We sell science kits to schools under our own brand and have them made and packed under contract. We need a small motorised tricycle, ridden by a figure whose legs pedal as it drives, that pupils build in class.

1. Volume: 50,000 kits a year.
2. Power: 3 V from two AA cells (IEC R6, 14.5 mm across, 50.5 mm long), bought separately and changed without tools.
3. Speed: 0.05 to 0.15 m/s on a smooth classroom floor, so that pupils can watch the legs and catch it.
4. The rider's feet stay on the pedals through every full turn, without jamming.
5. A pupil sets the course at the handlebar and it stays set. The tightest circle must fit within 600 mm.
6. Size: at most 160 mm long, 90 mm wide and 160 mm high, standing built on its wheels.
7. Mass: at most 100 g without cells.
8. With cells in, it must not topple on a 10 degree slope, whichever way it faces.
9. Running into a wall must not stall the motor.
10. Pupils must be able to see the circuit being made and broken, and one movement must cut all power.
11. Pupils aged 8 and over build it with hand tools. There is no soldering in class, the motor cannot be connected the wrong way round, and a cell put in backwards does no harm.
12. Parts that come in left and right places should be interchangeable, so that our contractor packs fewer kinds and pupils cannot mix them up.
13. It will be submitted to EN 71-1 and EN 62115.

**Design reasoning**

I start with the weight, because it sets drive and balance. I allow 80 g for the kit, and two alkaline cells add about 46 g, so it runs at 126 g, or 1.24 N. With a rolling resistance of 5 %, wheels of 18 mm radius need 1.24 × 0.05 × 18 = 1.1 mN m at the axle. That is very little. The harder questions are speed, where the cells go, and legs that must follow a crank.

**Getting the speed down**

I buy the gearbox and motor as one unit: a 1:48 TT gearmotor, 120 rpm without load at 3 V, with a shaft end on each side. It is rated at 15 mN m and stalls at 40. Putting 36 mm wheels straight on its shaft gives 2 rev/s × π × 36 = 226 mm/s, which is too fast, and the pedals would have to share the wheels' shaft. So the gearmotor turns the cranks, and a round rubber belt takes the drive back to the rear axle. Pitch diameters of 8 and 18 mm give 120 / 2.25 = 53 rpm, or 0.10 m/s. At rated torque the motor alone falls to about 75 rpm. The fuse adds about 0.6 ohm to its 3, which makes that about 66 rpm, or 0.055 m/s.

The belt is also the overload clutch. It is 145 mm long and works at 161 mm. I estimate that it slips at about 4 mN m at the cranks, which is 4 × 2.25 / 18 = 0.5 N at the tread. On a smooth floor the hard wheels, with some 0.9 N on them, will probably spin before that. Either way the motor should keep turning.

**A strip with everything hung from it**

The chassis is a beech strip, 100 × 19 × 6 mm and about 8 g. I could pass the rear axle through the strip itself. Its underside would then be about 15 mm above the floor, and the gearmotor is 22.4 mm high. So the axle runs 18.4 mm below the strip in a bent steel bracket, and the gearmotor hangs underneath on foam tape and a cable tie. The front axle is 25.7 mm down, so the deck rides nose-up by 4.5 degrees. I accept that.

The cells lie lengthwise on top, behind the rider. Set crosswise, a 58 mm holder would overhang the 19 mm strip by almost 20 mm on each side, and a push on the switch at its end would peel a tape only 19 mm wide. Lengthwise it overhangs the tail by as much, but 38 mm of strip backs it, and its sides stand out by only 6.5 mm. Along the strip, its middle is still 6.5 mm ahead of the rear axle. I estimate the centre of mass at 25 mm ahead of that axle and 44 mm up. With the rear wheels 56 mm apart, the toy topples sideways at about 24 degrees.

**Legs that reach all the way round**

The legs are chenille stem, which bends anywhere and needs no pins. In side view the thigh is 25.9 mm and the shin 42.0 mm, 67.9 mm together. Hip to crank centre is 47.3 mm. With a 16.5 mm throw the furthest pedal is 63.8 mm away, which leaves 4 mm in hand. A 20 mm throw would leave 0.6 mm, and the leg could lock straight. At the bottom of the turn the foot clears the floor by over 8 mm. Both cranks point the same way. Each foot is a loose loop, kept on by a closed grip like the handlebar's.

The cranks are 2 mm wire pressed 7 mm into the shaft. They hold about 0.3 N m new and 0.1 after creep, against a stall torque of 0.04.

**Steering that stays put**

The post turns in a 2.2 mm hole in the deck. Under the deck a grooved disc carries two fork rods. A curved washer of 25 N/mm, squeezed by 0.25 mm, presses the deck with 6 N, which gives about 8 mN m of friction. The disc is pressed on the post and can be twisted by hand to line the wheel up. After creep I expect it to hold at least 20 mN m, still above that friction.

The rider's arms end the travel, at about 30 degrees left and 35 right. At 30 degrees the turning centre is 92.5 / tan 30° = 160 mm from the centre line, and the outer grip sweeps a circle of about 440 mm. Both rear wheels are fixed to one axle, so they scrub in a turn and will widen it.

**The switch is the link between the cells**

A slide switch would hide its contacts. I use an open knife blade across the rear wall of the holder. It pivots at one cell's plus stud and shuts into a sprung jaw at the other cell's minus, so the blade itself puts the cells in series. A 0.3 mm bead snaps behind the jaw.

Beside each stud stands a rib 0.9 mm taller than the stud. A cell's pip reaches past it, but the flat end of a reversed cell does not, so nothing flows. The shortest R6 pip, 1.0 mm, has only 0.1 to spare, so rib and stud still need limits on their heights. The leads are 28 AWG for 0.2 A running and about 0.8 A stalled, until the fuse trips. This is a resettable one in the red lead, glued to the holder's front wall. They run down the right side to a keyed two-pole plug, whose socket is glued to the deck's edge.

**Making 50,000**

All rods are 2 mm steel wire, hardened to 38 HRC and nickel plated, so one wire serves axles, post, handlebar, fork and cranks. Most are knurled where a hub must grip.

- Wheels are PP, and collars, grips, tees and spacers HDPE, which stretches over a tight rod without cracking. All are injection moulded.
- Pulleys and fork disc are acetal, with two mould slides to form each groove.
- The holder is ABS. Its clips are formed through windows in the floor.
- Both brackets, the blade, jaw and tags are stamped, because at this volume a die gives holes and outline together.
- The deck is sawn and drilled in a jig. The rider's torso is routed from 2 mm beech.
- Gearmotor, belt, screws, washers, plug, fuse, foam ball, eyes and stems are bought.

The holder arrives riveted and wired, with its fuse, the gearmotor with the socket on its leads, and each crank with its grip pressed on. Pupils screw on the two brackets, tape and tie the gearmotor, glue its socket to the deck's edge, bolt on the torso, then stick down and plug in the holder. The rear axle goes in with pulley, wheel and spacer already on its left end, followed by spacer, pulley and wheel on the right. Next come drive pulley, belt, cranks, post, fork and handlebar, and last the stems and head. To replace a belt, unwind the left foot from its pedal, then stretch the new one over crank and wheel.

**Check against the brief**

- Volume: the processes suit it.
- Cells: the fit is met, with clips 14.6 mm across and about 50.8 mm between stud and stop; the snap by hand is to be tested.
- Speed: the top is met at 0.10 m/s. The bottom is to be tested, since the bending legs load the motor by an amount I only estimate. With the cells down to 2.4 V, rated torque would leave 0.035 m/s; if the legs take that much, the drive pulley must grow.
- Legs: the drawn reach is 67.9 mm against 63.8. Pupils wind the stems by hand and can lose those 4 mm, so they need a template, which isn't in the model yet. Whether the stems ever catch on a crank, and how long their wires last, is to be tested.
- Steering: 440 mm by geometry; to be tested because of the scrub. Whether the washer holds the course against the springy arms is to be tested too.
- Size: met, at about 136 × 79 × 139 mm.
- Mass: met on an estimate of 80 g.
- Slope: met on an estimate of 24 degrees.
- Wall: to be tested.
- Visible circuit and one movement to cut power: met.
- Building: no soldering, keyed plug and reversed cells are met. The push fits are to be tested with pupils' hands.
- Interchangeable sides: met for rear wheels, axle pulleys, spacers, cranks and grips. The belt needs a pulley only on the left, but then the spacers would be 9.8 and 15.8 mm long. A second pulley on the right makes up the difference with its 6.0 mm hub, so both spacers are 9.8 mm, for about 1 g more.
- EN 71-1 and EN 62115: to be tested. I would look at the pedals first. Open sleeves 3 mm long would leave their wires standing 2 mm out, so they end in the same closed grips as the handlebar, 6 mm long. These are pressed on before packing and must be too tight for a child to pull off; that hold has to be tested.

Some weak spots remain. The switch is behind the rear axle, so a push of about 1.24 × 25 / 24 = 1.3 N on the blade lifts the nose, and the toy must be held while it is switched on. A held pedal stalls the motor, which without a fuse would draw about 1 A until the blade is lifted. The fuse holds 0.35 A, above the 0.2 A running and the 0.3 A or so while the belt slips. It trips at 0.75 A, and with its own 0.6 ohm in the circuit a stall draws 3 / 3.6 = 0.83 A. That margin is narrow, and part-used cells at 2.4 V give only 0.67 A. The fuse must trip lower, yet still hold 0.3 A. Whether it trips on such cells is to be tested, and whether the legs ever load the motor enough to trip it on the move. While tripped it runs at about 100 °C, and a finger can reach it behind the rider. Whether its sleeve stays cool enough to touch, and whether the glue and the ABS wall stand the heat, is to be tested with a pedal held. ABS softens at about that heat, so the fuse first needs a guard and a gap behind it, neither drawn so far. Metal laid across the two rivets on the holder's front bypasses the fuse, so the kit is for alkaline or zinc cells only. Even those get hot when shorted, so the rivets must be given an insulating cover. A sideways push of 0.2 N on the head tips the toy. If someone holds the chassis and pushes the head, the rider's bracket bends at about 3 N, so its steel must be thicker. One bolt holds the torso, so a knock can turn it. It needs a second: the bracket has the hole, the torso not yet.

design.py (build123d, millimetres) builds the pieces and their assembly, and ends with product, the parts list, where each made piece names the folder of its shop programs. Its other words: bodies: what moves as one, the first standing still; joins: how the copies of a body hold; joints: a tree, each at 0 in the pose drawn; holds_by: the pair that keeps a setting, or hand, or load; flexible: thin and springy; stops: copies that meet at the end of a range; loops: pins that close a linkage; couples: gears, screws, belts and cables; rolls: how it runs on the floor; cables: drawn only; order: each copy with the way it comes from, and how far; show: about six seconds of the product at work; along: threaded on before the wire is fixed; flexes: a piece that bends as the hinge; slings: cloth or cord fast to two bodies; bends: pressed aside as the other moves; yearly: how many are made in a year; spec: the ratings, loads, sizes and flows of such a product; drives: what moves each axis; tolerances: datums, sizes and fits that matter, by piece. Part 1 of 3:

FILE: design.py
"""Motorised tricycle with a pedalling rider: a classroom kit on a 3 V gearmotor."""

from functools import cache
from math import acos, asin, atan2, cos, degrees, hypot, pi, radians, sin, sqrt, tan

from build123d import *


# Chassis sizes run from the deck's nose (x), its centre line (y) and its underside (z).
DRAFT = 0.6  # degrees, on moulded walls
SLOPE = tan(radians(DRAFT))
LEAD = 0.3  # lead-in of bores and shaft ends
ROD_D, ROD_CHAMFER = 2.0, 0.2
GRIP = 0.05  # a plastic hub is tight on its rod by this much
PLAY = 0.2  # running fits
PUSH_BORE, RUN_BORE = ROD_D - GRIP, ROD_D + PLAY
TIGHT_BORE = 1.9  # in a moulded hub that sits on plain wire, with no knurl to hold it
ROD_LIMITS, PUSH_LIMITS, TIGHT_LIMITS = (-0.025, 0.025), (-0.05, 0.05), (-0.015, 0.05)  # of the plated wire, and of the bores that grip it

# Deck
DECK_L, DECK_W, DECK_T = 100.0, 19.0, 6.0
POST_X = 5.0
PILOT_D = 1.4
SCREW_D, SCREW_L, SCREW_HEAD_D, SCREW_HEAD_H = 2.0, 6.0, 3.8, 1.66

# Wheels
WHEEL_R, RIM_IN_R, RIM_W = 18.0, 14.8, 2.5
SPOKES, SPOKE_W, SPOKE_DRAFT, SPOKE_DEPTHS = 16, 1.0, 2.0, (3.6, 1.9)
RING_R, RING_T, RING_W = 7.2, 1.0, 4.4
RIBS, RIB_T, WHEEL_WEB = 8, 0.9, 1.0
HUB_D, HUB_W, HUB_CAP = 4.4, 6.0, 1.0

# Rear axle and its bracket
SHEET_T, SHEET_R = 0.8, 0.5
HOLE_PITCH, BRACKET_ROWS, FIRST_ROW = 5.0, 4, 3.4
BRACKET_L, BRACKET_W = 2 * HOLE_PITCH, 17.6
BRACKET_X = DECK_L - BRACKET_L / 2
REAR_X, REAR_Z = BRACKET_X + HOLE_PITCH / 2, -FIRST_ROW - (BRACKET_ROWS - 1) * HOLE_PITCH
BRACKET_H = HOLE_PITCH / 2 - REAR_Z
BRACKET_SCREW_Y = DECK_W / 2 - 3 * SCREW_D
BRACKET_SCREWS = [(BRACKET_X - HOLE_PITCH / 2, side * BRACKET_SCREW_Y) for side in (-1, 1)]
REAR_AXLE_L, END_FLOAT = 60.0, 0.8
AXLE_KNURL = 11.0  # at each end, under wheel and pulley
SPACER_Y = (BRACKET_W + END_FLOAT) / 2
REAR_WHEEL_Y = REAR_AXLE_L / 2 + HUB_CAP - HUB_W / 2

# Orange fittings
SLEEVE_D, SLEEVE_L = 4.8, 3.0
GRIP_L, GRIP_CAP = 6.0, 1.0
TEE_L, TEE_STEM_D, TEE_H, TEE_SEAT = 9.0, 4.5, 7.0, 2.0

# Steering
STEER = 25.0
FRONT_Z, BAR_Z = -25.7, 55.5
LOCK_RIGHT, LOCK_LEFT = -35.0, 30.0  # the handlebar turns until one of the rider's arms is taut
BAR_L, FORK_ROD_L, FRONT_AXLE_L = 64.0, 22.5, 26.0
FORK_Y = 8.0
DISC_D, DISC_T, THRUST_D, THRUST_H = 23.0, 3.4, 18.0, 0.7
DISC_WEB, DISC_RIM, DISC_BOSS_D, DISC_HOLES, DISC_HUB_D, DISC_HUB_SUNK = 1.4, 2.2, 4.0, 2, 5.0, 1.0
DISC_GROOVE_W, DISC_GROOVE_DEPTH = 1.6, 1.0
DISC_Z = -THRUST_H - DISC_T
STEER_WASHER, WASHER_RECESS = (9.0, RUN_BORE, 0.15, 0.5), 0.4  # across, bore, thick, camber: 6 N on the deck hold the course with 8 N mm
FORK_SEAT = FRONT_Z + TEE_SEAT + FORK_ROD_L - DISC_Z  # the rods bottom in the disc, which leaves the tyre 1.1 under the post
POST_HEAD_D, POST_HEAD_T = 3.2, 0.5  # sleeve and fork disc sit on this head
POST_Z = DISC_Z + DISC_HUB_SUNK - SLEEVE_L - POST_HEAD_T
POST_L = BAR_Z - TEE_SEAT - POST_Z

# Gearmotor, a bought TT unit: x aft of the output shaft, y up, z to the rider's left of the seam
MOTOR_TAPE, HOLDER_TAPE, TAPE_R = (28.0, 16.0, 0.5), (34.0, 18.0, 1.0), 1.0
BOX_H, BOX_W = 22.4, 18.8
BOX_WALL, CRADLE_WALL = 1.5, 1.0
BOX_NOSE, BOX_TAIL, BOX_NOSE_R, BOX_EDGE_R = -11.2, 25.6, 4.5, 0.7
CRANK_X, CRANK_Z = 38.0, -MOTOR_TAPE[2] - BOX_H / 2
BOX_INSIDE = BOX_W / 2 - BOX_WALL
CRADLE_END = 36.5
TAB_L, TAB_W, TAB_T, TAB_HOLE = 5.0, 5.0, 2.8, 2.0
MOUNT_X, MOUNT_Y, MOUNT_D = 20.6, 8.75, 3.0
SHELL_SCREW_X, SHELL_SCREW_Y, SHELL_SCREW_D, SHELL_SCREW_L = 22.3, 5.6, 1.7, 16.0
SHELL_CLEAR_D, BOSS_WALL = 2.0, 1.0
PEGS = [(x, side * y) for x, y in ((-8.0, 8.2), (23.8, 9.3)) for side in (-1, 1)]
PEG_D, PEG_H, PEG_HOLE, PEG_CORE, PEG_BOSS_R = 1.4, 2.5, 1.65, 1.5, 1.7
HOOK_X, HOOK_L, HOOK_W, HOOK_H, HOOK_WINDOW = 30.4, 3.0, 5.2, 1.7, 1.2
NUB_D, NUB_H, PIN_D, PIN_SEAT_D, PIN_BORE = 4.0, 1.6, 1.5, 1.52, 1.49  # the gear pin slips into the left shell and is pressed into the right
SHAFT_D, SHAFT_FLATS, SHAFT_END, FLATS_FROM = 5.4, 3.7, 18.5, 10.5
COLLAR_D, COLLAR_T, STUB_NOSE_D, JOURNAL_PLAY = 7.5, 1.0, 4.4, 0.1

# Gears, 24/8 x 30/15 x 30/15 x 36/9 = 48
MODULE, PRESSURE_ANGLE, BACKLASH = 0.5, 20.0, 0.1
PINION_TEETH, CROWN_TEETH, SMALL_TEETH, LARGE_TEETH, LAST_TEETH, OUTPUT_TEETH = 8, 24, 15, 30, 9, 36
PINION_SHIFT, PINION_ADDENDUM, LAST_SHIFT, LAST_ADDENDUM = 0.5, 0.7, 0.35, 0.85
PIN_X = MODULE * (SMALL_TEETH + LARGE_TEETH) / 2
GEAR_T, GEAR_FLOAT, GEAR_PLAY, PINION_L = 1.8, 0.1, 0.05, 4.5
CROWN_ROOT_Z, CROWN_TOOTH_H, CROWN_DISC_T = -2.75, 1.05, 1.2
CROWN_SECTIONS = [(6.0, 1.1, 0.28), (7.0, 1.55, 0.18)]  # radius, tooth at its root and at its tip
CROWN_Z, FIRST_Z, SECOND_Z, OUTPUT_Z = CROWN_ROOT_Z - CROWN_DISC_T, -1.1, 3.3, 5.5
CROWN_TOP, STACK_TOP = FIRST_Z + GEAR_T + 2 * GEAR_FLOAT, BOX_INSIDE - GEAR_FLOAT
GEAR_HUB_D = 3.8
PIN_L, PIN_Z = 18.0, -8.2
SPINDLE_L, SPINDLE_Z = 19.0, -8.6

# Motor, size 130: z forward from its front face
MOTOR_X, MOTOR_D, MOTOR_FLATS, MOTOR_PLAY = 25.0, 20.0, 15.0, 0.05
CAN_L, CAP_L, LUG_W, LUG_L = 20.0, 5.0, 3.0, 2.0
CAN_WALL, CAP_WALL = 0.6, 1.2
NOSE_D, NOSE_L, TAIL_D, TAIL_L, MOTOR_SHAFT_L = 6.0, 1.6, 10.0, 2.0, 8.0
PINION_Z = 4.2
MAGNET_L, MAGNET_T, MAGNET_ARC, MAGNET_Z = 12.0, 2.5, 90.0, -15.0
POLES, STACK_D, STACK_L, STACK_Z, SHOE_T, SHOE_ARC = 3, 13.0, 8.0, -13.0, 1.0, 100.0
COIL_W, COIL_END, COMMUTATOR_D, COMMUTATOR_L = 4.4, 1.8, 3.6, 4.5
BRUSH_T, BRUSH_W, TERMINAL_X, TERMINAL_Y, TERMINAL_HOLE = 0.25, 2.4, 5.8, 9.3, 1.2
BRUSH_Z = -CAN_L - BRUSH_W
STRAP_T, STRAP_W, STRAP_EYE_W, STRAP_FRONT, STRAP_RING_D, STRAP_BEND_R = 1.0, 8.6, 11.0, 28.6, 13.6, 1.5

# Belt drive and cranks
BELT_Y, BELT_D = -22.0, 1.6
GROOVE_W, FLANGE_T = 1.8, 0.9
DRIVE_PITCH_D, AXLE_PITCH_D = 8.0, 18.0
DRIVE_DISC_D, DRIVE_DISC_T, DRIVE_RECESS_D, DRIVE_RECESS = 18.0, 2.4, 12.0, 1.2
DRIVE_FLANGE_D, DRIVE_HUB_D, DRIVE_SOCKET = 10.4, 8.0, 5.0
AXLE_PULLEY_D, AXLE_PULLEY_RIM, PULLEY_WEB, PULLEY_HUB_W = 20.0, 2.2, 1.2, 6.0
THROW, CRANK_ANGLE, CRANK_BEND_R = 16.5, 200.0, 3.0
CRANK_ARM_Y, PEDAL_END_Y = 26.6, 38.3
CRANK_SOCKET = 7.0  # the bore in each end of the TT shaft, bought to 1.90 to 1.95; a crank pressed to its floor holds 0.3 N m, 0.1 after creep
PEDAL_GRIP_Y = PEDAL_END_Y + GRIP_CAP - GRIP_L  # just outside the foot

# Holder for two IEC R6 (AA) cells, 14.5 x 50.5: from the middle of its underside
HOLDER_X, HOLDER_Z = 91.0, DECK_T + HOLDER_TAPE[2]
HOLDER_L, HOLDER_W, HOLDER_H, HOLDER_CORNER_R = 58.0, 32.0, 14.2, 3.5
HOLDER_FLOOR, HOLDER_SIDE_H, HOLDER_END = 1.2, 7.3, 1.3
CELL_D, CELL_Y = 14.5, 7.65
CELL_Z = HOLDER_FLOOR + CELL_D / 2
CLIP_X, CLIP_L, CLIP_ARC, CLIP_T, CLIP_R = 14.0, 14.0, 42.0, 0.95, 2.0
DIVIDER_T, DIVIDER_H, SADDLE_T, SADDLE_H, SADDLE_X = 1.2, 7.0, 1.0, 2.8, (-4.5, 4.5)  # a cell snaps through 13.6 between divider and clips
LEAD_SLOT_W, LEAD_SLOT_H, LEAD_Y, LEAD_Z, LEAD_D = 10.0, 2.0, 3.2, 2.6, 1.1
BLADE_L, BLADE_W, BLADE_T, BLADE_OPEN = 27.4, 5.6, 0.5, 25.0
BEAD_FROM, BEAD_TO, BEAD_W, BEAD_H = 5.0, 24.0, 1.6, 0.3
STRIP_T, TAG_D, TAG_W, TAG_HOLE = 0.3, 5.0, 2.6, 1.2
JAW_Y, JAW_Z, JAW_PAD, PAD_W, PAD_TOP = 12.6, 3.7, 1.3, 6.2, 2.8  # the jaw's eyelet lies under the blade's path
JAW_T, JAW_BEND_R, JAW_R = 0.25, 1.5, 0.4
JAW_IN, JAW_OUT, JAW_TOP, FINGER_W, FINGER_SLOT, FINGER_ROOT = 9.2, 2.2, 5.8, 2.4, 1.0, 2.4  # from the eyelet
JAW_ROOT, JAW_DIP, JAW_FLARE, JAW_LIP = 5.7, 35.0, 30.0, 0.7  # flat from the eyelet, down to the crest, out to the lip
JAW_PRELOAD = 0.2  # the blade lifts the crest by this much
JAW_FOOT, JAW_DROP = JAW_Z - HOLDER_FLOOR - 0.05, CELL_Z - JAW_Z
JAW_GAP = JAW_PAD - 2 * JAW_DROP * SLOPE
JAW_FALL = JAW_GAP + JAW_PRELOAD - BLADE_T
JAW_RAMP = (JAW_FALL - (2 * JAW_BEND_R + JAW_T) * (1 - cos(radians(JAW_DIP)))) / sin(radians(JAW_DIP))
BLADE_WASHER, WASHER_GAP = (5.5, 2.8, 0.3, 0.25), 0.45  # across, bore, thick, camber: DIN 137 A, presses the blade with 35 N
COIL_WIRE, COIL_PITCH = 0.6, 2.2
COIL_EYE = [(1.6, 180.0, 0.0), (2.7, 180.0, 0.0)]  # radius and angle of the flat turns, and the straight after each
COIL_CONE = [(3.8, 180.0), (3.5, 180.0), (3.2, 180.0), (2.9, 180.0), (2.6, 90.0)]  # the turns nest
TAIL_REACH, TAIL_SPREAD = hypot(JAW_Y - CELL_Y, JAW_DROP), COIL_CONE[0][0] - COIL_EYE[0][0]
TAIL_SLANT = degrees(atan2(JAW_DROP, JAW_Y - CELL_Y) - asin(TAIL_SPREAD / TAIL_REACH))
COIL_TAIL = [COIL_EYE[0], (COIL_EYE[0][0], 90.0, sqrt(TAIL_REACH**2 - TAIL_SPREAD**2)), (COIL_CONE[0][0], 90 - TAIL_SLANT, 0.0)]
EYELET_D, EYELET_BORE, EYELET_T = 2.4, 1.6, 0.4
STUD_HEAD, COIL_HEAD = (4.4, 0.15, 2.4, 0.7), (4.0, 0.25, 3.7, 0.4)  # across and high at the rim, then at the top
PETALS, PETAL_W, STAR_D, EYELET_HOLE = 6, 1.2, 5.2, 2.5
STUD_GRIP, COIL_GRIP = HOLDER_END + BLADE_T + WASHER_GAP, HOLDER_END + JAW_PAD + JAW_T + COIL_WIRE
END_FACE = HOLDER_L / 2 - CELL_Z * SLOPE
TERMINALS = {  # end, y, z, pad under the contact
    "plus": (-1, -CELL_Y, CELL_Z, BLADE_T + WASHER_GAP - STRIP_T), "minus": (-1, CELL_Y, CELL_Z, JAW_PAD + JAW_T - STRIP_T),
    "pivot": (1, CELL_Y, CELL_Z, 0.0), "jaw": (1, -JAW_Y, JAW_Z, JAW_PAD)}
GUIDE_T, GUIDE_OFF, GUIDE_SLANT = 1.2, 3.0, 30.0  # a ramp beside each stud takes the cell's shoulder and lifts its pip onto the stud
GUIDE_H = BLADE_T + WASHER_GAP + STUD_HEAD[3] + 0.9  # the shortest R6 pip, 1.0, still reaches the stud
REST_W, REST_TOP, BUFFER_H = 1.7, 6.0, 2.7  # a stepped rib carries and locates the jaw, and keeps the cell's rim off its eyelet

# Plug and socket, JST PH, two poles 2.0 apart: length, thickness and height
PLUG, SOCKET, SOCKET_DEPTH, PLUG_KEY, POLE_PITCH = (6.85, 3.6, 5.8), (10.0, 6.0, 7.6), 4.5, (0.6, 2.0), 2.0
PLUG_X, PLUG_Y, PLUG_Z = 69.0, (DECK_W + SOCKET[1]) / 2, 1.0  # on the deck's right edge, under the holder

# Resettable fuse in its sleeve, on the holder's front wall between the lead slot and the minus eyelet
FUSE, FUSE_Y, FUSE_Z = (3.4, 7.9, 2.4), 1.4, 3.4

# Cable tie, 2.5 mm
TIE_W, TIE_T, TIE_BEND_R, TIE_HEAD = 2.5, 1.0, 0.8, (4.5, 3.5, 4.0)

# Rider
TORSO_X, TORSO_Z, TORSO_T, TORSO_BOLT_Z = 54.0, 7.8, 2.0, 22.4
TORSO_ARCS = [(4.5, 58), (19, 32), (30, 14), (-58, 14), (-70, 8), (90, 8), (40, 8)]  # radius and turn, from the bowl's tip up
TORSO_BRACKET_W, TORSO_BRACKET_T, TORSO_BRACKET_R, TORSO_BRACKET_HOLES, TORSO_SCREW_X = 6.0, 1.2, 0.6, 2, 58.4
HEAD_D, HEAD_X, HEAD_Z, SEAM_W, SEAM_H = 30.0, 60.0, 81.0, 0.5, 0.1
EYE_D, EYE_BACK_T, EYE_DOME_H, EYE_FILM, PUPIL_D, PUPIL_T = 7.0, 0.4, 1.4, 0.2, 5.0, 0.25
EYE_SPREAD, EYE_RISE = 26.0, 18.0
EYE_SEAT = sqrt(HEAD_D**2 - EYE_D**2) / 2

# Chenille stems: x, y, z and the radius of the pile, which is crushed where a stem is wound tight. The fibres are drawn as tufts
BLACK_TUFT, PINK_TUFT = (1.5, 0.72), (2.4, 0.9)  # pitch, and the waist between two tufts as a share of the pile
PILE, CRUSHED, HAIR_PILE, PLAIT_PILE, HIP_PILE, STEM_TIP = 2.2, 1.55, 2.3, 2.6, 1.8, 0.6
HIP, KNEE, ANKLE_Y = (57.6, 7.5, 31.3), (33.0, 26.5, 23.3), 30.5
THIGH = [(56.0, 10.6, 31.3), (52.2, 13.6, 31.3), (47.4, 17.8, 31.1), (42.2, 22.0, 29.9), (37.5, 24.9, 27.3)]
SHIN = [(29.0, 28.2, 18.3), (25.8, 29.6, 11.9), (23.8, 30.4, 4.9), (22.2, 30.4, -4.0), (20.6, 29.9, -11.5)]
FOOT_PILE, TOE_PILE, FOOT_Y, FOOT_PITCH = 1.6, 0.8, 29.5, 3.0
WAIST = [(57.6, -3.5, 31.4, CRUSHED), (57.5, 1.5, 32.6, CRUSHED), (56.7, 5.0, 34.9, CRUSHED), (54.2, 5.9, 35.6, CRUSHED), (52.1, 3.4, 35.6, 2.4),
         (51.8, 0.0, 35.6, 2.5), (52.1, -3.4, 35.6, 2.5), (54.2, -5.9, 35.9, 1.9), (57.0, -5.3, 36.3, 1.8), (59.5, -2.6, 36.2, CRUSHED),
         (61.0, 0.6, 34.4, CRUSHED), (60.5, 3.6, 32.0, CRUSHED), (58.4, 5.8, 31.2, CRUSHED)]
SASH = [(52.0, -2.6, 54.2, 2.3), (51.9, 1.0, 49.6, 2.5), (52.1, 4.0, 44.8, 2.4), (54.4, 5.6, 42.4, CRUSHED), (57.4, 4.2, 43.0, 1.7),
        (58.0, 0.5, 45.2, 2.0), (57.8, -3.8, 46.0, PILE), (56.2, -6.5, 44.0, 2.3), (55.4, -6.2, 39.6, 2.3)]
ARMS = {"left": [(12.0, -16.6, 57.8), (21.0, -19.2, 56.4), (30.0, -20.2, 55.1), (40.0, -20.0, 54.4), (47.5, -19.0, 56.6)],
        "right": [(12.0, 16.6, 58.6), (21.0, 19.2, 59.0), (30.0, 20.2, 58.8), (40.0, 20.0, 58.3), (47.5, 19.0, 57.8)]}
SHOULDERS = [(53.5, -14.5, 59.4, 2.4), (57.4, -9.0, 61.6, 2.4), (58.0, -3.0, 62.2, 2.0), (57.7, 3.0, 62.6, 1.8), (56.0, 6.7, 62.6, 1.7),
             (53.2, 6.4, 61.6, 2.0), (52.0, 2.0, 59.8, PILE), (52.0, -3.0, 58.4, PILE), (53.6, -6.9, 57.6, 1.8), (56.6, -6.6, 57.4, 1.7),
             (57.9, -2.5, 57.6, 1.9), (58.0, 3.5, 57.6, 1.9), (57.0, 9.5, 57.6, PILE), (53.8, 15.2, 57.6, PILE)]
HAND_Y, HAND_TURNS, HAND_PITCH = 15.5, 2, 3.3
FINGERS = {"left": [(3.0, -23.6, 57.5), (1.6, -25.6, 56.0), (1.2, -28.2, 55.0)],
           "right": [(3.0, 23.6, 57.5), (1.6, 25.6, 56.0), (1.1, 28.5, 54.8), (1.5, 32.0, 54.0)]}
HAIR_R, HAIR_TILT, HAIR_START, HAIR_LOW, HAIR_STEP, HAIR_TURNS = 16.7, 15.0, -108.0, 66.0, 17.0, 3.35
PLAITS = {  # from the head's centre
    "left": [(-14.4, -13.5, -37.5), (-12.6, -13.5, -21.0), (-10.5, -13.4, -9.5), (-9.5, -13.3, -3.5), (-9.0, -13.5, 1.5), (-7.1, -13.8, 5.6)],
    "right": [(-11.6, 12.5, -30.0), (-10.6, 12.6, -15.0), (-9.7, 12.9, -7.5), (-8.8, 13.6, -2.5), (-7.8, 14.0, 2.5), (-5.8, 13.6, 7.0)]}
THROAT = len(SHOULDERS) // 2  # where the two halves of the arms' stem meet

BOTTOM = (Align.CENTER, Align.CENTER, Align.MIN)
TOP = (Align.CENTER, Align.CENTER, Align.MAX)


def polar(radius, angle):
    return radius * cos(radians(angle)), radius * sin(radians(angle))


def half_section(points):
    """A closed outline of (radius, z) points, to be revolved about Z."""
    with BuildSketch(Plane.XZ) as section:
        Polygon(*points, align=None)
    return section.sketch


def bore_section(d, z0, z1, lead=(True, True)):
    """A bore from z0 to z1 with a lead-in at each open end."""
    r = d / 2
    low = [(r + LEAD, z0), (r, z0 + LEAD)] if lead[0] else [(r, z0)]
    high = [(r, z1 - LEAD), (r + LEAD, z1)] if lead[1] else [(r, z1)]
    return half_section([(0, z0), *low, *high, (0, z1)])


def groove_section(root_d, width, z, outer_d):
    """A round-bottomed belt groove about the height z."""
    with BuildSketch(Plane.XZ) as section:
        SlotCenterPoint((outer_d / 2 + width, z), (root_d / 2 + width / 2, z), width)
    return section.sketch


def core_pin(d, z0, z1):
    """What leaves a moulded hole: d across at z0, narrowing by the draft toward z1."""
    with BuildPart() as pin:
        revolve(half_section([(0, z0), (d / 2, z0), (d / 2 - abs(z1 - z0) * SLOPE, z1), (0, z1)]), Axis.Z)
    return pin.part


def flatted(d, flats):
    """A circle with two flats, square to Y."""
    with BuildSketch() as section:
        Circle(d / 2)
        Rectangle(d + 1, flats, mode=Mode.INTERSECT)
    return section.sketch


# Chassis

def make_deck():
    with BuildPart() as deck:
        Box(DECK_L, DECK_W, DECK_T, align=(Align.MIN, Align.CENTER, Align.MIN))
        with Locations(Plane((POST_X, 0, 0), z_dir=(0, 0, -1))):
            CounterSinkHole(RUN_BORE / 2, RUN_BORE / 2 + LEAD, DECK_T, 90)
        with Locations(*[(x, y, DECK_T) for x, y in (*BRACKET_SCREWS, (TORSO_SCREW_X, 0))]):
            Hole(PILOT_D / 2)
    return deck.part


def make_axle_bracket():
    """A perforated strip bent to a U; its lowest rear holes are the axle's bearings."""
    with BuildPart() as bracket:
        with BuildSketch(Plane.YZ) as section:
            for inset, radius, mode in ((0, SHEET_R + SHEET_T, Mode.ADD), (SHEET_T, SHEET_R, Mode.SUBTRACT)):
                with Locations((0, -inset)):
                    RectangleRounded(BRACKET_W - 2 * inset, 2 * BRACKET_H, radius, align=(Align.CENTER, Align.MAX), mode=mode)
            Rectangle(BRACKET_W, BRACKET_H, align=(Align.CENTER, Align.MAX), mode=Mode.INTERSECT)
        extrude(amount=BRACKET_L / 2, both=True)
        fillet(bracket.edges().filter_by(Axis.Y).group_by(Axis.Z)[0], HOLE_PITCH / 2)
        with BuildSketch(Plane.XZ):
            with Locations((0, (REAR_Z - FIRST_ROW) / 2)):
                with GridLocations(HOLE_PITCH, HOLE_PITCH, 2, BRACKET_ROWS):
                    Circle(RUN_BORE / 2)
        extrude(amount=BRACKET_W, both=True, mode=Mode.SUBTRACT)
        with GridLocations(HOLE_PITCH, 2 * BRACKET_SCREW_Y, 2, 2):
            Hole(RUN_BORE / 2, 2 * SHEET_T)
    return bracket.part


def make_rod(length, d=ROD_D):
    with BuildPart() as rod:
        Cylinder(d / 2, length, align=BOTTOM)
        chamfer(rod.edges().filter_by(GeomType.CIRCLE), ROD_CHAMFER)
    return rod.part


def make_rear_axle():
    return make_rod(REAR_AXLE_L)


def make_front_axle():
    return make_rod(FRONT_AXLE_L)


def make_post():
    with BuildPart() as post:
        add(make_rod(POST_L))
        Cylinder(POST_HEAD_D / 2, POST_HEAD_T, align=BOTTOM)
        chamfer(post.edges().group_by(Axis.Z)[0], ROD_CHAMFER)
    return post.part


def make_handlebar():
    return make_rod(BAR_L)


def make_fork_rod():
    return make_rod(FORK_ROD_L)


@cache
def wheel_blank():
    """Rim, sixteen spokes and a ribbed hub, alike on both sides of the parting."""
    lean = tan(radians(SPOKE_DRAFT))
    ring_in = RING_R - RING_T
    with BuildPart() as spoke:
        for radius, depth in zip((RING_R - RING_T / 2, RIM_IN_R + 0.5), SPOKE_DEPTHS):
            with BuildSketch(Plane.YZ.offset(radius)):
                half, edge = depth / 2, (SPOKE_W - depth * lean) / 2
                Polygon((SPOKE_W / 2, 0), (edge, half), (-edge, half), (-SPOKE_W / 2, 0), (-edge, -half), (edge, -half), align=None)
        loft(ruled=True)
    with BuildPart() as rib:
        with BuildSketch(Plane.XZ):
            inner, outer = (HUB_D / 2 - 0.4, HUB_W / 2 - 0.3), (ring_in + 0.3, RING_W / 2 - 0.1)
            Polygon((inner[0], -inner[1]), (outer[0], -outer[1]), outer, inner, align=None)
        extrude(amount=RIB_T / 2, both=True)
    with BuildPart() as wheel:
        with BuildSketch(Plane.XZ) as rim:
            Polygon((RIM_IN_R, 0), (RIM_IN_R + 0.05, -RIM_W / 2), (WHEEL_R, -RIM_W / 2), (WHEEL_R, RIM_W / 2), (RIM_IN_R + 0.05, RIM_W / 2), align=None)
            fillet(rim.vertices().group_by(Axis.X)[-1], RIM_W * 0.4)
        revolve(axis=Axis.Z)
        upper = [(RING_R - 0.05, RING_W / 2), (ring_in + 0.05, RING_W / 2), (ring_in, WHEEL_WEB / 2), (HUB_D / 2, WHEEL_WEB / 2),
                 (HUB_D / 2 - 0.05, HUB_W / 2 - 0.2), (HUB_D / 2 - 0.25, HUB_W / 2), (0, HUB_W / 2)]
        revolve(half_section([(RING_R, 0), *upper, *[(r, -z) for r, z in upper[::-1]]]), Axis.Z)
        with PolarLocations(0, SPOKES):
            add(spoke.part)
        with PolarLocations(0, RIBS):
            add(rib.part)
    return wheel.part


def make_rear_wheel():
    with BuildPart() as wheel:
        add(wheel_blank())
        revolve(bore_section(PUSH_BORE, -HUB_W / 2, HUB_W / 2 - HUB_CAP, (True, False)), Axis.Z, mode=Mode.SUBTRACT)
    return wheel.part


def make_front_wheel():
    with BuildPart() as wheel:
        add(wheel_blank())
        revolve(bore_section(RUN_BORE, -HUB_W / 2, HUB_W / 2), Axis.Z, mode=Mode.SUBTRACT)
    return wheel.part


def make_sleeve():
    with BuildPart() as sleeve:
        Cylinder(SLEEVE_D / 2, SLEEVE_L, align=BOTTOM)
        fillet(sleeve.edges().sort_by(Axis.Z)[-1], LEAD)
        revolve(bore_section(TIGHT_BORE, 0, SLEEVE_L), Axis.Z, mode=Mode.SUBTRACT)
    return sleeve.part


def make_spacer():
    """Slips over the rear axle's knurl and fills the room between bracket and pulley."""
    length = -BELT_Y - PULLEY_HUB_W / 2 - SPACER_Y
    with BuildPart() as spacer:
        Cone(SLEEVE_D / 2, SLEEVE_D / 2 - length * SLOPE, length, align=BOTTOM)
        add(core_pin(RUN_BORE + 2 * length * SLOPE, 0, length), mode=Mode.SUBTRACT)
        chamfer([face.inner_wires()[0].edge() for face in spacer.faces().filter_by(Axis.Z)], LEAD)
    return spacer.part


def make_grip():
    with BuildPart() as grip:
        Cone(SLEEVE_D / 2, SLEEVE_D / 2 - GRIP_L * SLOPE, GRIP_L, align=BOTTOM)
        fillet(grip.edges().sort_by(Axis.Z)[-1], 2 * LEAD)
        revolve(bore_section(TIGHT_BORE, 0, GRIP_L - GRIP_CAP, (True, False)), Axis.Z, mode=Mode.SUBTRACT)
    return grip.part


def make_tee():
    """The barrel lies along Z and the stem along X."""
    with BuildPart() as tee:
        Cylinder(SLEEVE_D / 2, TEE_L)
        fillet(tee.edges().filter_by(GeomType.CIRCLE), LEAD)
        with BuildSketch(Plane.YZ):
            Circle(TEE_STEM_D / 2)
        extrude(amount=TEE_H)
        revolve(bore_section(PUSH_BORE, -TEE_L / 2, TEE_L / 2), Axis.Z, mode=Mode.SUBTRACT)
        with Locations(Plane.YZ.offset(TEE_H)):
            CounterSinkHole(PUSH_BORE / 2, PUSH_BORE / 2 + LEAD, TEE_H - TEE_SEAT, 90)
    return tee.part


def make_fork_disc():
    """A grooved disc, pressed on the post, that carries the fork rods; the deck rests on its raised face."""
    top = DISC_T + THRUST_H
    with BuildPart() as disc:
        Cylinder(DISC_D / 2, DISC_T, align=BOTTOM)
        Cylinder(THRUST_D / 2, top, align=BOTTOM)
        revolve(groove_section(DISC_D - 2 * DISC_GROOVE_DEPTH, DISC_GROOVE_W, DISC_T / 2, DISC_D), Axis.Z, mode=Mode.SUBTRACT)
        with BuildSketch():  # cored from below
            Circle(DISC_D / 2 - DISC_RIM)
            Circle(DISC_HUB_D / 2, mode=Mode.SUBTRACT)
            with PolarLocations(FORK_Y, DISC_HOLES, 90):
                Circle(DISC_BOSS_D / 2, mode=Mode.SUBTRACT)
        extrude(amount=DISC_T - DISC_WEB, mode=Mode.SUBTRACT)
        Cylinder(DISC_HUB_D / 2 + LEAD, DISC_HUB_SUNK, align=BOTTOM, mode=Mode.SUBTRACT)
        with Locations((0, 0, top)):
            Hole(STEER_WASHER[0] / 2 + PLAY, WASHER_RECESS)
        revolve(bore_section(TIGHT_BORE, DISC_HUB_SUNK, top, (True, False)), Axis.Z, mode=Mode.SUBTRACT)
        with Locations(Plane.XY.reverse()):
            with PolarLocations(FORK_Y, DISC_HOLES, 90):
                CounterSinkHole(PUSH_BORE / 2, PUSH_BORE / 2 + LEAD, FORK_SEAT, 90)
    return disc.part


def make_tape(size):
    length, width, thickness = size
    with BuildPart() as tape:
        with BuildSketch():
            RectangleRounded(length, width, TAPE_R)
        extrude(amount=thickness)
    return tape.part


def make_motor_tape():
    return make_tape(MOTOR_TAPE)


def make_holder_tape():
    return make_tape(HOLDER_TAPE)


# Gearmotor

def gear_outline(teeth, shift=0.0, addendum=1.0):
    """Involute teeth, the first on X."""
    alpha = radians(PRESSURE_ANGLE)
    pitch_r = MODULE * teeth / 2
    base_r, tip_r, root_r = pitch_r * cos(alpha), pitch_r + MODULE * (addendum + shift), pitch_r - MODULE * (1.25 - shift)
    thickness = MODULE * (pi / 2 + 2 * shift * tan(alpha)) - BACKLASH / 2

    def flank(r, centre, side):
        roll = acos(min(base_r / r, 1))
        return polar(r, centre + side * degrees(thickness / (2 * pitch_r) + tan(alpha) - alpha - tan(roll) + roll))

    foot_r, step = max(base_r, root_r), 360 / teeth
    radii = (foot_r, (foot_r + tip_r) / 2, tip_r)
    with BuildSketch() as outline:
        with BuildLine():
            for centre in (k * step for k in range(teeth)):
                for side in (-1, 1):
                    ThreePointArc(*[flank(r, centre, side) for r in radii])
                    if foot_r > root_r:
                        Line(flank(root_r, centre, side), flank(foot_r, centre, side))
                Line(flank(tip_r, centre, -1), flank(tip_r, centre, 1))
                Line(flank(root_r, centre, 1), flank(root_r, centre + step, -1))
        make_face()
    return outline.sketch


def shaft_end(z0, extra=0.0):
    """The flatted end of the output shaft from z0 outward; TT standard: 5.4 with flats 3.7 apart."""
    less = 2 * (z0 - FLATS_FROM) * SLOPE - extra
    with BuildPart() as end:
        extrude(Plane.XY.offset(z0) * flatted(SHAFT_D - less, SHAFT_FLATS - less).rotate(Axis.Z, 90), SHAFT_END - z0, taper=DRAFT)
    return end.part


def output_shaft():
    """Collar, journal and flatted end, with the socket for a crank."""
    with BuildPart() as shaft:
        with Locations((0, 0, STACK_TOP)):
            Cylinder(COLLAR_D / 2, COLLAR_T, align=TOP)
            Cylinder(SHAFT_D / 2, FLATS_FROM - STACK_TOP, align=BOTTOM)
        add(shaft_end(FLATS_FROM))
        chamfer(shaft.edges().group_by(Axis.Z)[-1], LEAD)
        revolve(bore_section(PUSH_BORE, SHAFT_END - CRANK_SOCKET, SHAFT_END, (False, True)), Axis.Z, mode=Mode.SUBTRACT)
    return shaft.part


def make_output_gear():
    with BuildPart() as gear:
        add(output_shaft())
        extrude(Plane.XY.offset(OUTPUT_Z) * gear_outline(OUTPUT_TEETH, -LAST_SHIFT), GEAR_T)
        revolve(bore_section(PUSH_BORE, OUTPUT_Z, SPINDLE_Z + SPINDLE_L, (True, False)), Axis.Z, mode=Mode.SUBTRACT)
    return gear.part


def make_shaft_stub():
    """The right end of the output shaft; its nose carries the first cluster."""
    nose = GEAR_FLOAT - FIRST_Z
    with BuildPart() as stub:
        add(output_shaft())
        with Locations((0, 0, nose)):
            Cone(STUB_NOSE_D / 2, STUB_NOSE_D / 2 + (STACK_TOP - nose) * SLOPE, STACK_TOP - nose, align=BOTTOM)
        revolve(bore_section(PUSH_BORE, nose, -SPINDLE_Z, (True, False)), Axis.Z, mode=Mode.SUBTRACT)
    return stub.part


def make_second_cluster():
    with BuildPart() as gear:
        extrude(Plane.XY.offset(SECOND_Z) * gear_outline(LARGE_TEETH), GEAR_T)
        extrude(Plane.XY.offset(SECOND_Z) * gear_outline(LAST_TEETH, LAST_SHIFT, LAST_ADDENDUM), STACK_TOP - SECOND_Z)
        revolve(bore_section(PIN_D + GEAR_PLAY, SECOND_Z, STACK_TOP, (True, False)), Axis.Z, mode=Mode.SUBTRACT)
    return gear.part


def make_first_cluster():
    top = OUTPUT_Z - GEAR_FLOAT
    with BuildPart() as gear:
        extrude(Plane.XY.offset(FIRST_Z) * gear_outline(LARGE_TEETH), GEAR_T)
        extrude(Plane.XY.offset(FIRST_Z) * gear_outline(SMALL_TEETH), SECOND_Z + GEAR_T - FIRST_Z)
        with Locations((0, 0, FIRST_Z)):  # only this hub touches the output gear
            Cylinder(GEAR_HUB_D / 2, top - FIRST_Z, align=BOTTOM)
        revolve(bore_section(ROD_D + GEAR_PLAY, FIRST_Z, top), Axis.Z, mode=Mode.SUBTRACT)
    return gear.part


def make_crown_gear():
    with BuildPart() as tooth:
        for radius, root, tip in CROWN_SECTIONS:
            with BuildSketch(Plane.YZ.offset(radius)):
                crest = CROWN_ROOT_Z + CROWN_TOOTH_H
                Polygon((-root / 2, CROWN_ROOT_Z), (root / 2, CROWN_ROOT_Z), (tip / 2, crest), (-tip / 2, crest), align=None)
        loft(ruled=True)
    with BuildPart() as gear:
        with Locations((0, 0, CROWN_Z)):
            Cylinder(CROWN_SECTIONS[-1][0] + 0.1, CROWN_DISC_T, align=BOTTOM)
        with PolarLocations(0, CROWN_TEETH, 180 / CROWN_TEETH):
            add(tooth.part)
        extrude(Plane.XY.offset(CROWN_ROOT_Z) * gear_outline(SMALL_TEETH), CROWN_TOP - CROWN_ROOT_Z)
        with Locations((0, 0, CROWN_TOP)):  # the second cluster rides on this hub
            Cylinder(GEAR_HUB_D / 2, SECOND_Z - GEAR_FLOAT - CROWN_TOP, align=BOTTOM)
        revolve(bore_section(PIN_D + GEAR_PLAY, CROWN_Z, SECOND_Z - GEAR_FLOAT), Axis.Z, mode=Mode.SUBTRACT)
    return gear.part


def make_pinion():
    with BuildPart() as pinion:
        extrude(gear_outline(PINION_TEETH, PINION_SHIFT, PINION_ADDENDUM), PINION_L)
        revolve(bore_section(PUSH_BORE, 0, PINION_L, (True, False)), Axis.Z, mode=Mode.SUBTRACT)
    return pinion.part


def make_gear_pin():
    return make_rod(PIN_L, PIN_D)


def make_spindle():
    return make_rod(SPINDLE_L)


def drafted_slab(x0, x1, height):
    """Trims what is extruded along X to end faces that lean in by the draft."""
    with BuildPart() as slab:
        with BuildSketch():
            with Locations(((x0 + x1) / 2, 0)):
                Rectangle(x1 - x0, 2 * BOX_H)
        extrude(amount=height, taper=DRAFT)
    return slab.part


def gear_chamber():
    """The room for the gears in one shell, less the bosses in its corners."""
    half, tail = BOX_H / 2 - BOX_WALL, MOTOR_X - BOX_WALL
    with BuildPart() as room:
        with BuildSketch() as plan:
            with Locations((BOX_NOSE + BOX_WALL, 0)):
                Rectangle(tail - BOX_NOSE - BOX_WALL, 2 * half, align=(Align.MIN, Align.CENTER))
            for side in (-1, 1):
                for x, y, r in ((MOUNT_X, MOUNT_Y, MOUNT_D / 2 + BOSS_WALL), (SHELL_SCREW_X, SHELL_SCREW_Y, SHELL_SCREW_D / 2 + BOSS_WALL)):
                    with Locations((x - r, side * (y - r))):
                        RectangleRounded(BOX_W, BOX_W, r, align=(Align.MIN, Align.MIN if side > 0 else Align.MAX), mode=Mode.SUBTRACT)
                (x, y), r = PEGS[1], PEG_BOSS_R
                with Locations((x + r, side * (y - r))):
                    RectangleRounded(BOX_W, BOX_W, r, align=(Align.MAX, Align.MIN if side > 0 else Align.MAX), mode=Mode.SUBTRACT)
        extrude(amount=BOX_INSIDE, taper=DRAFT)
    return room.part


def motor_pocket():
    """The seat of the motor and of its nose in one shell."""
    depth = (MOTOR_FLATS + MOTOR_PLAY) / 2
    with BuildPart() as pocket:
        extrude(Plane.YZ.offset(MOTOR_X - 1) * flatted(MOTOR_D + MOTOR_PLAY, 2 * depth), CRADLE_END - MOTOR_X + 2)
        add(drafted_slab(MOTOR_X - depth * SLOPE, CRADLE_END + 2, BOX_W), mode=Mode.INTERSECT)
        with BuildSketch(Plane.YZ.offset(MOTOR_X + 1)):
            Circle((NOSE_D + MOTOR_PLAY) / 2)
        extrude(amount=-BOX_WALL - 2)
    return pocket.part


CRADLE_FLAT = (MOTOR_FLATS + MOTOR_PLAY) / 2 + CRADLE_WALL


@cache
def shell_blank():
    """What both shells share: gear chamber, motor cradle, strap hook, shaft bearing and mounting holes."""
    with BuildPart() as cradle:
        extrude(Plane.YZ.offset(MOTOR_X) * flatted(MOTOR_D + MOTOR_PLAY + 2 * CRADLE_WALL, 2 * CRADLE_FLAT), CRADLE_END - MOTOR_X + 1)
        add(drafted_slab(0, CRADLE_END, BOX_W), mode=Mode.INTERSECT)
    with BuildPart() as shell:
        with BuildSketch() as plan:
            with Locations((BOX_NOSE, 0)):
                Rectangle(BOX_TAIL - BOX_NOSE, BOX_H, align=(Align.MIN, Align.CENTER))
            fillet(plan.vertices().group_by(Axis.X)[0], BOX_NOSE_R)
        extrude(amount=BOX_W / 2, taper=DRAFT)
        fillet(shell.faces().sort_by(Axis.Z)[-1].edges().sort_by(Axis.X)[:-1], BOX_EDGE_R)
        add(cradle.part)
        with BuildSketch(Plane.XZ):
            with Locations((HOOK_X, CRADLE_FLAT)):
                Polygon((0, 0), (HOOK_L, 0), (HOOK_L, 0.3), (1, HOOK_H), (0, HOOK_H), align=None)
        extrude(amount=HOOK_W / 2, both=True)
        add([gear_chamber(), motor_pocket()], mode=Mode.SUBTRACT)
        with Locations((HOOK_X, 0, CRADLE_FLAT)):
            Box(HOOK_WINDOW, HOOK_W, 2 * CRADLE_WALL, align=(Align.MAX, Align.CENTER, Align.MAX), mode=Mode.SUBTRACT)
        revolve(bore_section(SHAFT_D + JOURNAL_PLAY, BOX_INSIDE, BOX_W / 2, (True, False)), Axis.Z, mode=Mode.SUBTRACT)
        with Locations(*[(MOUNT_X, side * MOUNT_Y) for side in (-1, 1)]):  # TT standard: 3 mm, 17.5 apart
            add(core_pin(MOUNT_D + BOX_W * SLOPE, 0, BOX_W / 2), mode=Mode.SUBTRACT)
    return shell.part


SHELL_SCREWS = [(SHELL_SCREW_X, side * SHELL_SCREW_Y) for side in (-1, 1)]


def make_left_shell():
    with BuildPart() as shell:
        add(shell_blank())
        with BuildSketch():
            with Locations((BOX_NOSE - TAB_L, 0)):
                RectangleRounded(TAB_L + BOSS_WALL, TAB_W, 0.8, align=(Align.MIN, Align.CENTER))
            with Locations((BOX_NOSE - TAB_L / 2, 0)):
                Circle(TAB_HOLE / 2, mode=Mode.SUBTRACT)
        extrude(amount=TAB_T)
        with Locations(*SHELL_SCREWS):
            add(core_pin(SHELL_CLEAR_D, 0, BOX_W / 2), mode=Mode.SUBTRACT)
        with Locations(*PEGS):
            add(core_pin(PEG_HOLE, 0, BOX_W / 2), mode=Mode.SUBTRACT)
        with Locations((PIN_X, 0, BOX_W / 2)):
            Cylinder(NUB_D / 2, NUB_H, align=BOTTOM)
        with Locations(Plane((PIN_X, 0, BOX_INSIDE), z_dir=(0, 0, -1))):
            CounterSinkHole(PIN_SEAT_D / 2, PIN_D / 2 + LEAD, PIN_Z + PIN_L + GEAR_FLOAT - BOX_INSIDE, 90)
    return shell.part


def make_right_shell():
    seat = -CROWN_Z
    with BuildPart() as shell:
        add(shell_blank())
        with Locations(*SHELL_SCREWS):
            Hole(SHELL_SCREW_D / 2)
        with Locations(*PEGS):
            Cylinder(PEG_D / 2, PEG_H, align=TOP)
            add(core_pin(PEG_CORE, BOX_W / 2, BOX_WALL), mode=Mode.SUBTRACT)
        chamfer(shell.edges().group_by(Axis.Z)[0], ROD_CHAMFER)
        with Locations((PIN_X, 0, seat)):  # the pinion's thrust keeps the crown gear on this boss
            Cone(NUB_D / 2, NUB_D / 2 + (BOX_INSIDE - seat) * SLOPE, BOX_INSIDE - seat, align=BOTTOM)
            Cone(PIN_D / 2 + LEAD, PIN_D / 2 - LEAD, 2 * LEAD, align=BOTTOM, mode=Mode.SUBTRACT)
            Cylinder(PIN_BORE / 2, -PIN_Z - seat, align=BOTTOM, mode=Mode.SUBTRACT)
    return shell.part


STRAP_TAIL = MOTOR_X + CAN_L + CAP_L


def strap_side(wall):
    """The U of the strap seen from above: its inside, or with a wall its outside."""
    back, half = STRAP_TAIL + wall, CRADLE_FLAT + 0.05 + wall
    with BuildPart() as side:
        with BuildSketch(Plane.XZ) as outline:
            upper = [(x, half + (CRADLE_END - x) * SLOPE) for x in (back, STRAP_FRONT)]
            Polygon(*upper, *[(x, -z) for x, z in upper[::-1]], align=None)
            fillet(outline.vertices().group_by(Axis.X)[-1], STRAP_BEND_R + wall)
        extrude(amount=STRAP_EYE_W, both=True)
    return side.part


def make_strap():
    """A springy U round the motor's tail, with an eye for each hook."""
    back = STRAP_TAIL + STRAP_T
    with BuildPart() as strap:
        with BuildSketch():
            upper = [(back, STRAP_W / 2), (CRADLE_END + 1.5, STRAP_W / 2 + 0.15), (CRADLE_END, STRAP_EYE_W / 2 - 0.1), (STRAP_FRONT, STRAP_EYE_W / 2)]
            Polygon(*upper, *[(x, -y) for x, y in upper[::-1]], align=None)
            with Locations((HOOK_X, 0)):
                Rectangle(HOOK_L + 2 * PLAY, HOOK_W + 2 * PLAY, align=(Align.MIN, Align.CENTER), mode=Mode.SUBTRACT)
        extrude(amount=BOX_W, both=True)
        add(strap_side(STRAP_T), mode=Mode.INTERSECT)
        add(strap_side(0), mode=Mode.SUBTRACT)
        with Locations(Plane.YZ.offset(back)):
            Cylinder(STRAP_RING_D / 2, STRAP_T, align=TOP)
            Hole((TAIL_D + PLAY) / 2, STRAP_T)
    return strap.part


# Motor

def cap_lugs():
    """The cap's two lugs, which lie in notches of the can's rim."""
    with BuildPart() as lugs:
        with BuildSketch(Plane.XY.offset(-CAN_L)):
            Circle(MOTOR_D / 2)
            Circle(MOTOR_D / 2 - CAP_WALL, mode=Mode.SUBTRACT)
            Rectangle(2 * MOTOR_D, LUG_W, mode=Mode.INTERSECT)
        extrude(amount=LUG_L)
    return lugs.part


def make_motor_can():
    with BuildPart() as can:
        extrude(flatted(MOTOR_D, MOTOR_FLATS), -CAN_L)
        fillet(can.edges().group_by(Axis.Z)[-1], CAN_WALL)
        extrude(Plane.XY.offset(-CAN_WALL) * flatted(MOTOR_D - 2 * CAN_WALL, MOTOR_FLATS - 2 * CAN_WALL), -CAN_L, mode=Mode.SUBTRACT)
        add(cap_lugs(), mode=Mode.SUBTRACT)
        Cylinder(NOSE_D / 2, NOSE_L, align=BOTTOM)
        Hole(ROD_D / 2 + 0.03)
    return can.part


def make_motor_brush():
    """A leaf on the commutator that ends outside in a solder tag."""
    x = COMMUTATOR_D / 2 + BRUSH_T / 2
    with BuildPart() as brush:
        with BuildSketch():
            with BuildLine():
                leaf = FilletPolyline((x, -2), (x, 2), (TERMINAL_X, 4.5), (TERMINAL_X, TERMINAL_Y + BRUSH_W / 2), radius=1)
                offset(leaf, BRUSH_T / 2)
            make_face()
        extrude(amount=BRUSH_W / 2, both=True)
        with Locations(Plane.YZ.offset(TERMINAL_X + 1) * Pos(TERMINAL_Y, 0)):
            Hole(TERMINAL_HOLE / 2, 2)
    return brush.part


BRUSH_PLACES = [Pos(0, 0, BRUSH_Z) * Rot(0, turn, 0) for turn in (0, 180)]


def make_motor_cap():
    with BuildPart() as cap:
        extrude(Plane.XY.offset(-CAN_L) * flatted(MOTOR_D, MOTOR_FLATS), -CAP_L)
        fillet(cap.edges().group_by(Axis.Z)[0], CAP_WALL)
        extrude(Plane.XY.offset(-CAN_L) * flatted(MOTOR_D - 2 * CAP_WALL, MOTOR_FLATS - 2 * CAP_WALL), CAP_WALL - CAP_L, mode=Mode.SUBTRACT)
        add(cap_lugs())
        with Locations((0, 0, -CAN_L - CAP_L)):
            Cylinder(TAIL_D / 2, TAIL_L, align=TOP)
        Hole(ROD_D / 2 + 0.03, 2 * CAN_L)
        with Locations(*BRUSH_PLACES):
            add(make_motor_brush(), mode=Mode.SUBTRACT)
    return cap.part


def sector(inner, outer, angle):
    with BuildSketch() as section:
        Circle(outer)
        Circle(inner, mode=Mode.SUBTRACT)
        Polygon((0, 0), polar(3 * outer, -angle / 2), polar(3 * outer, angle / 2), align=None, mode=Mode.INTERSECT)
    return section.sketch


def make_motor_magnet():
    outer = MOTOR_D / 2 - CAN_WALL
    with BuildPart() as magnet:
        extrude(sector(outer - MAGNET_T, outer, MAGNET_ARC), MAGNET_L)
    return magnet.part


def make_motor_rotor():
    """Shaft, three wound poles and commutator."""
    tail = -CAN_L - CAP_L - TAIL_L
    with BuildPart() as pole:
        extrude(Plane.XY.offset(STACK_Z) * sector(STACK_D / 2 - SHOE_T, STACK_D / 2, SHOE_ARC), STACK_L)
        with BuildSketch(Plane.YZ.offset(ROD_D / 2 - LEAD)):
            with Locations((0, STACK_Z + STACK_L / 2)):
                SlotOverall(STACK_L + 2 * COIL_END, COIL_W, rotation=90)
        extrude(amount=STACK_D / 2 - SHOE_T - ROD_D / 2)
    with BuildPart() as rotor:
        with Locations((0, 0, tail)):
            add(make_rod(MOTOR_SHAFT_L - tail))
        with PolarLocations(0, POLES):
            add(pole.part)
        with Locations((0, 0, -CAN_L - CAP_L + CAP_WALL + 0.1)):
            Cylinder(COMMUTATOR_D / 2, COMMUTATOR_L, align=BOTTOM)
        with Locations((0, 0, -CAN_WALL - 0.1)):
            Cylinder(COMMUTATOR_D / 2, 1.5, align=TOP)
    return rotor.part


# Belt drive and cranks

DRIVE_SHAFT_END = SHAFT_END + BELT_Y


def make_drive_pulley():
    """A small belt groove behind a dished guard disc; z = 0 is the belt's plane."""
    face, back = GROOVE_W / 2 + DRIVE_DISC_T, DRIVE_SHAFT_END - DRIVE_SOCKET
    flange = -GROOVE_W / 2 - FLANGE_T
    with BuildPart() as pulley:
        with BuildSketch(Plane.XZ) as section:
            Polygon((0, back), (DRIVE_HUB_D / 2, back), (DRIVE_HUB_D / 2 + (flange - back) * SLOPE, flange), (DRIVE_FLANGE_D / 2, flange),
                    (DRIVE_FLANGE_D / 2, GROOVE_W / 2), (DRIVE_DISC_D / 2, GROOVE_W / 2), (DRIVE_DISC_D / 2, face), (DRIVE_RECESS_D / 2, face),
                    (DRIVE_RECESS_D / 2 - LEAD, face - DRIVE_RECESS), (0, face - DRIVE_RECESS), align=None)
            fillet(section.vertices().group_by(Axis.Y)[-1], LEAD)
        revolve(axis=Axis.Z)
        revolve(groove_section(DRIVE_PITCH_D - BELT_D, GROOVE_W, 0, DRIVE_FLANGE_D), Axis.Z, mode=Mode.SUBTRACT)
        with Locations((0, 0, BELT_Y)):
            add(shaft_end(SHAFT_END - DRIVE_SOCKET, -GRIP), mode=Mode.SUBTRACT)
        chamfer(pulley.faces().sort_by(Axis.Z)[0].inner_wires()[0].edges(), LEAD)
        revolve(bore_section(RUN_BORE + PLAY, DRIVE_SHAFT_END, face - DRIVE_RECESS, (False, True)), Axis.Z, mode=Mode.SUBTRACT)
    return pulley.part

def make_axle_pulley():
    half, rim = GROOVE_W / 2 + FLANGE_T, AXLE_PULLEY_D / 2 - AXLE_PULLEY_RIM
    upper = [(AXLE_PULLEY_D / 2, half), (rim, half), (rim - 0.1, PULLEY_WEB / 2), (SLEEVE_D / 2 + 0.1, PULLEY_WEB / 2),
             (SLEEVE_D / 2, PULLEY_HUB_W / 2), (0, PULLEY_HUB_W / 2)]
    with BuildPart() as pulley:
        revolve(half_section([*upper, *[(r, -z) for r, z in upper[::-1]]]), Axis.Z)
        revolve(groove_section(AXLE_PITCH_D - BELT_D, GROOVE_W, 0, AXLE_PULLEY_D), Axis.Z, mode=Mode.SUBTRACT)
        revolve(bore_section(PUSH_BORE, -PULLEY_HUB_W / 2, PULLEY_HUB_W / 2), Axis.Z, mode=Mode.SUBTRACT)
    return pulley.part


BELT_CENTRES = hypot(REAR_X - CRANK_X, REAR_Z - CRANK_Z)
BELT_SLANT = degrees(atan2(REAR_Z - CRANK_Z, REAR_X - CRANK_X))


def make_belt():
    small, large = DRIVE_PITCH_D / 2, AXLE_PITCH_D / 2
    leave = 90 + degrees(asin((large - small) / BELT_CENTRES))
    with BuildPart() as belt:
        with BuildLine() as loop:
            front = CenterArc((0, 0), small, leave, 360 - 2 * leave)
            rear = CenterArc((BELT_CENTRES, 0), large, -leave, 2 * leave)
            Line(front @ 1, rear @ 0)
            Line(rear @ 1, front @ 0)
        with BuildSketch(Plane(front @ 0, z_dir=front % 0)):
            Circle(BELT_D / 2)
        sweep(path=loop.wire())
    return belt.part


CRANK_ROOT_Y = SHAFT_END - CRANK_SOCKET


def make_crank():
    """Wire bent to a Z: z is the distance from the centre line, the throw lies along X."""
    with BuildPart() as crank:
        with BuildLine():
            FilletPolyline((0, 0, CRANK_ROOT_Y), (0, 0, CRANK_ARM_Y), (THROW, 0, CRANK_ARM_Y), (THROW, 0, PEDAL_END_Y), radius=CRANK_BEND_R)
        with BuildSketch(Plane.XY.offset(CRANK_ROOT_Y)):
            Circle(ROD_D / 2)
        sweep()
        chamfer(crank.faces().filter_by(Axis.Z).edges(), ROD_CHAMFER)
    return crank.part


# Cell holder and knife switch

def clip_windows():
    """The openings in the floor through which the clips' undersides are formed."""
    r = CELL_D / 2 + 0.05
    tip, mid = polar(r, CLIP_ARC), polar(r, CLIP_ARC / 2)
    with BuildPart() as windows:
        with BuildSketch(Plane.YZ):
            with BuildLine():
                arc = ThreePointArc((CELL_Y + r, CELL_Z), (CELL_Y + mid[0], CELL_Z + mid[1]), (CELL_Y + tip[0], CELL_Z + tip[1]))
                Polyline(arc @ 1, (CELL_Y + tip[0] - 0.3, 0), (CELL_Y + r + CELL_Z * SLOPE, 0), arc @ 0)
            make_face()
        extrude(amount=CLIP_L / 2, both=True)
    return [Rot(0, 0, turn) * Pos(x, 0) * windows.part for turn in (0, 180) for x in (-CLIP_X, CLIP_X)]


def end_wall(thickness):
    """The rear wall's wedge, this thick at the height of the cells' axes."""
    inside = END_FACE - thickness
    with BuildPart() as wall:
        with BuildSketch(Plane.XZ):
            Polygon((inside - CELL_Z * SLOPE, 0), (HOLDER_L / 2, 0), (HOLDER_L / 2 - HOLDER_H * SLOPE, HOLDER_H),
                    (inside + (HOLDER_H - CELL_Z) * SLOPE, HOLDER_H), align=None)
        extrude(amount=HOLDER_W, both=True)
    return wall.part


def wall_rib(y0, y1, top, height):
    """A rib inside the rear wall, from y0 to y1 at its top, standing this far off the wall."""
    with BuildPart() as rib:
        with BuildSketch(Plane.YZ):
            Polygon((y0 - top * SLOPE, 0), (y1 + top * SLOPE, 0), (y1, top), (y0, top), align=None)
        extrude(amount=END_FACE - HOLDER_END / 2)
        add(end_wall(HOLDER_END + height), mode=Mode.INTERSECT)
    return rib.part


def cell_guide():
    """The ramp beside a stud; the one at the pivot also stops the blade upright."""
    top = END_FACE - HOLDER_END + (HOLDER_H - CELL_Z) * SLOPE
    with BuildPart() as guide:
        add(wall_rib(CELL_Y + GUIDE_OFF, CELL_Y + GUIDE_OFF + GUIDE_T, HOLDER_H, GUIDE_H))
        split(bisect_by=Plane((top, 0, HOLDER_H), z_dir=(-cos(radians(GUIDE_SLANT)), 0, sin(radians(GUIDE_SLANT)))), keep=Keep.BOTTOM)
    return guide.part


def holder_openings(end, outward=0.0):
    """The eyelet holes of one end wall, and at the front the slot for the leads."""
    with BuildPart() as openings:
        with BuildSketch(Plane.YZ.offset(end * (HOLDER_L / 2 + outward))):
            with Locations(*[(y, z) for e, y, z, _ in TERMINALS.values() if e == end]):
                Circle(EYELET_HOLE / 2)
            if end < 0:
                with Locations((0, LEAD_Z)):
                    SlotOverall(LEAD_SLOT_W, LEAD_SLOT_H)
        extrude(amount=-end * (outward + HOLDER_END + JAW_PAD + LEAD))
    return openings.part
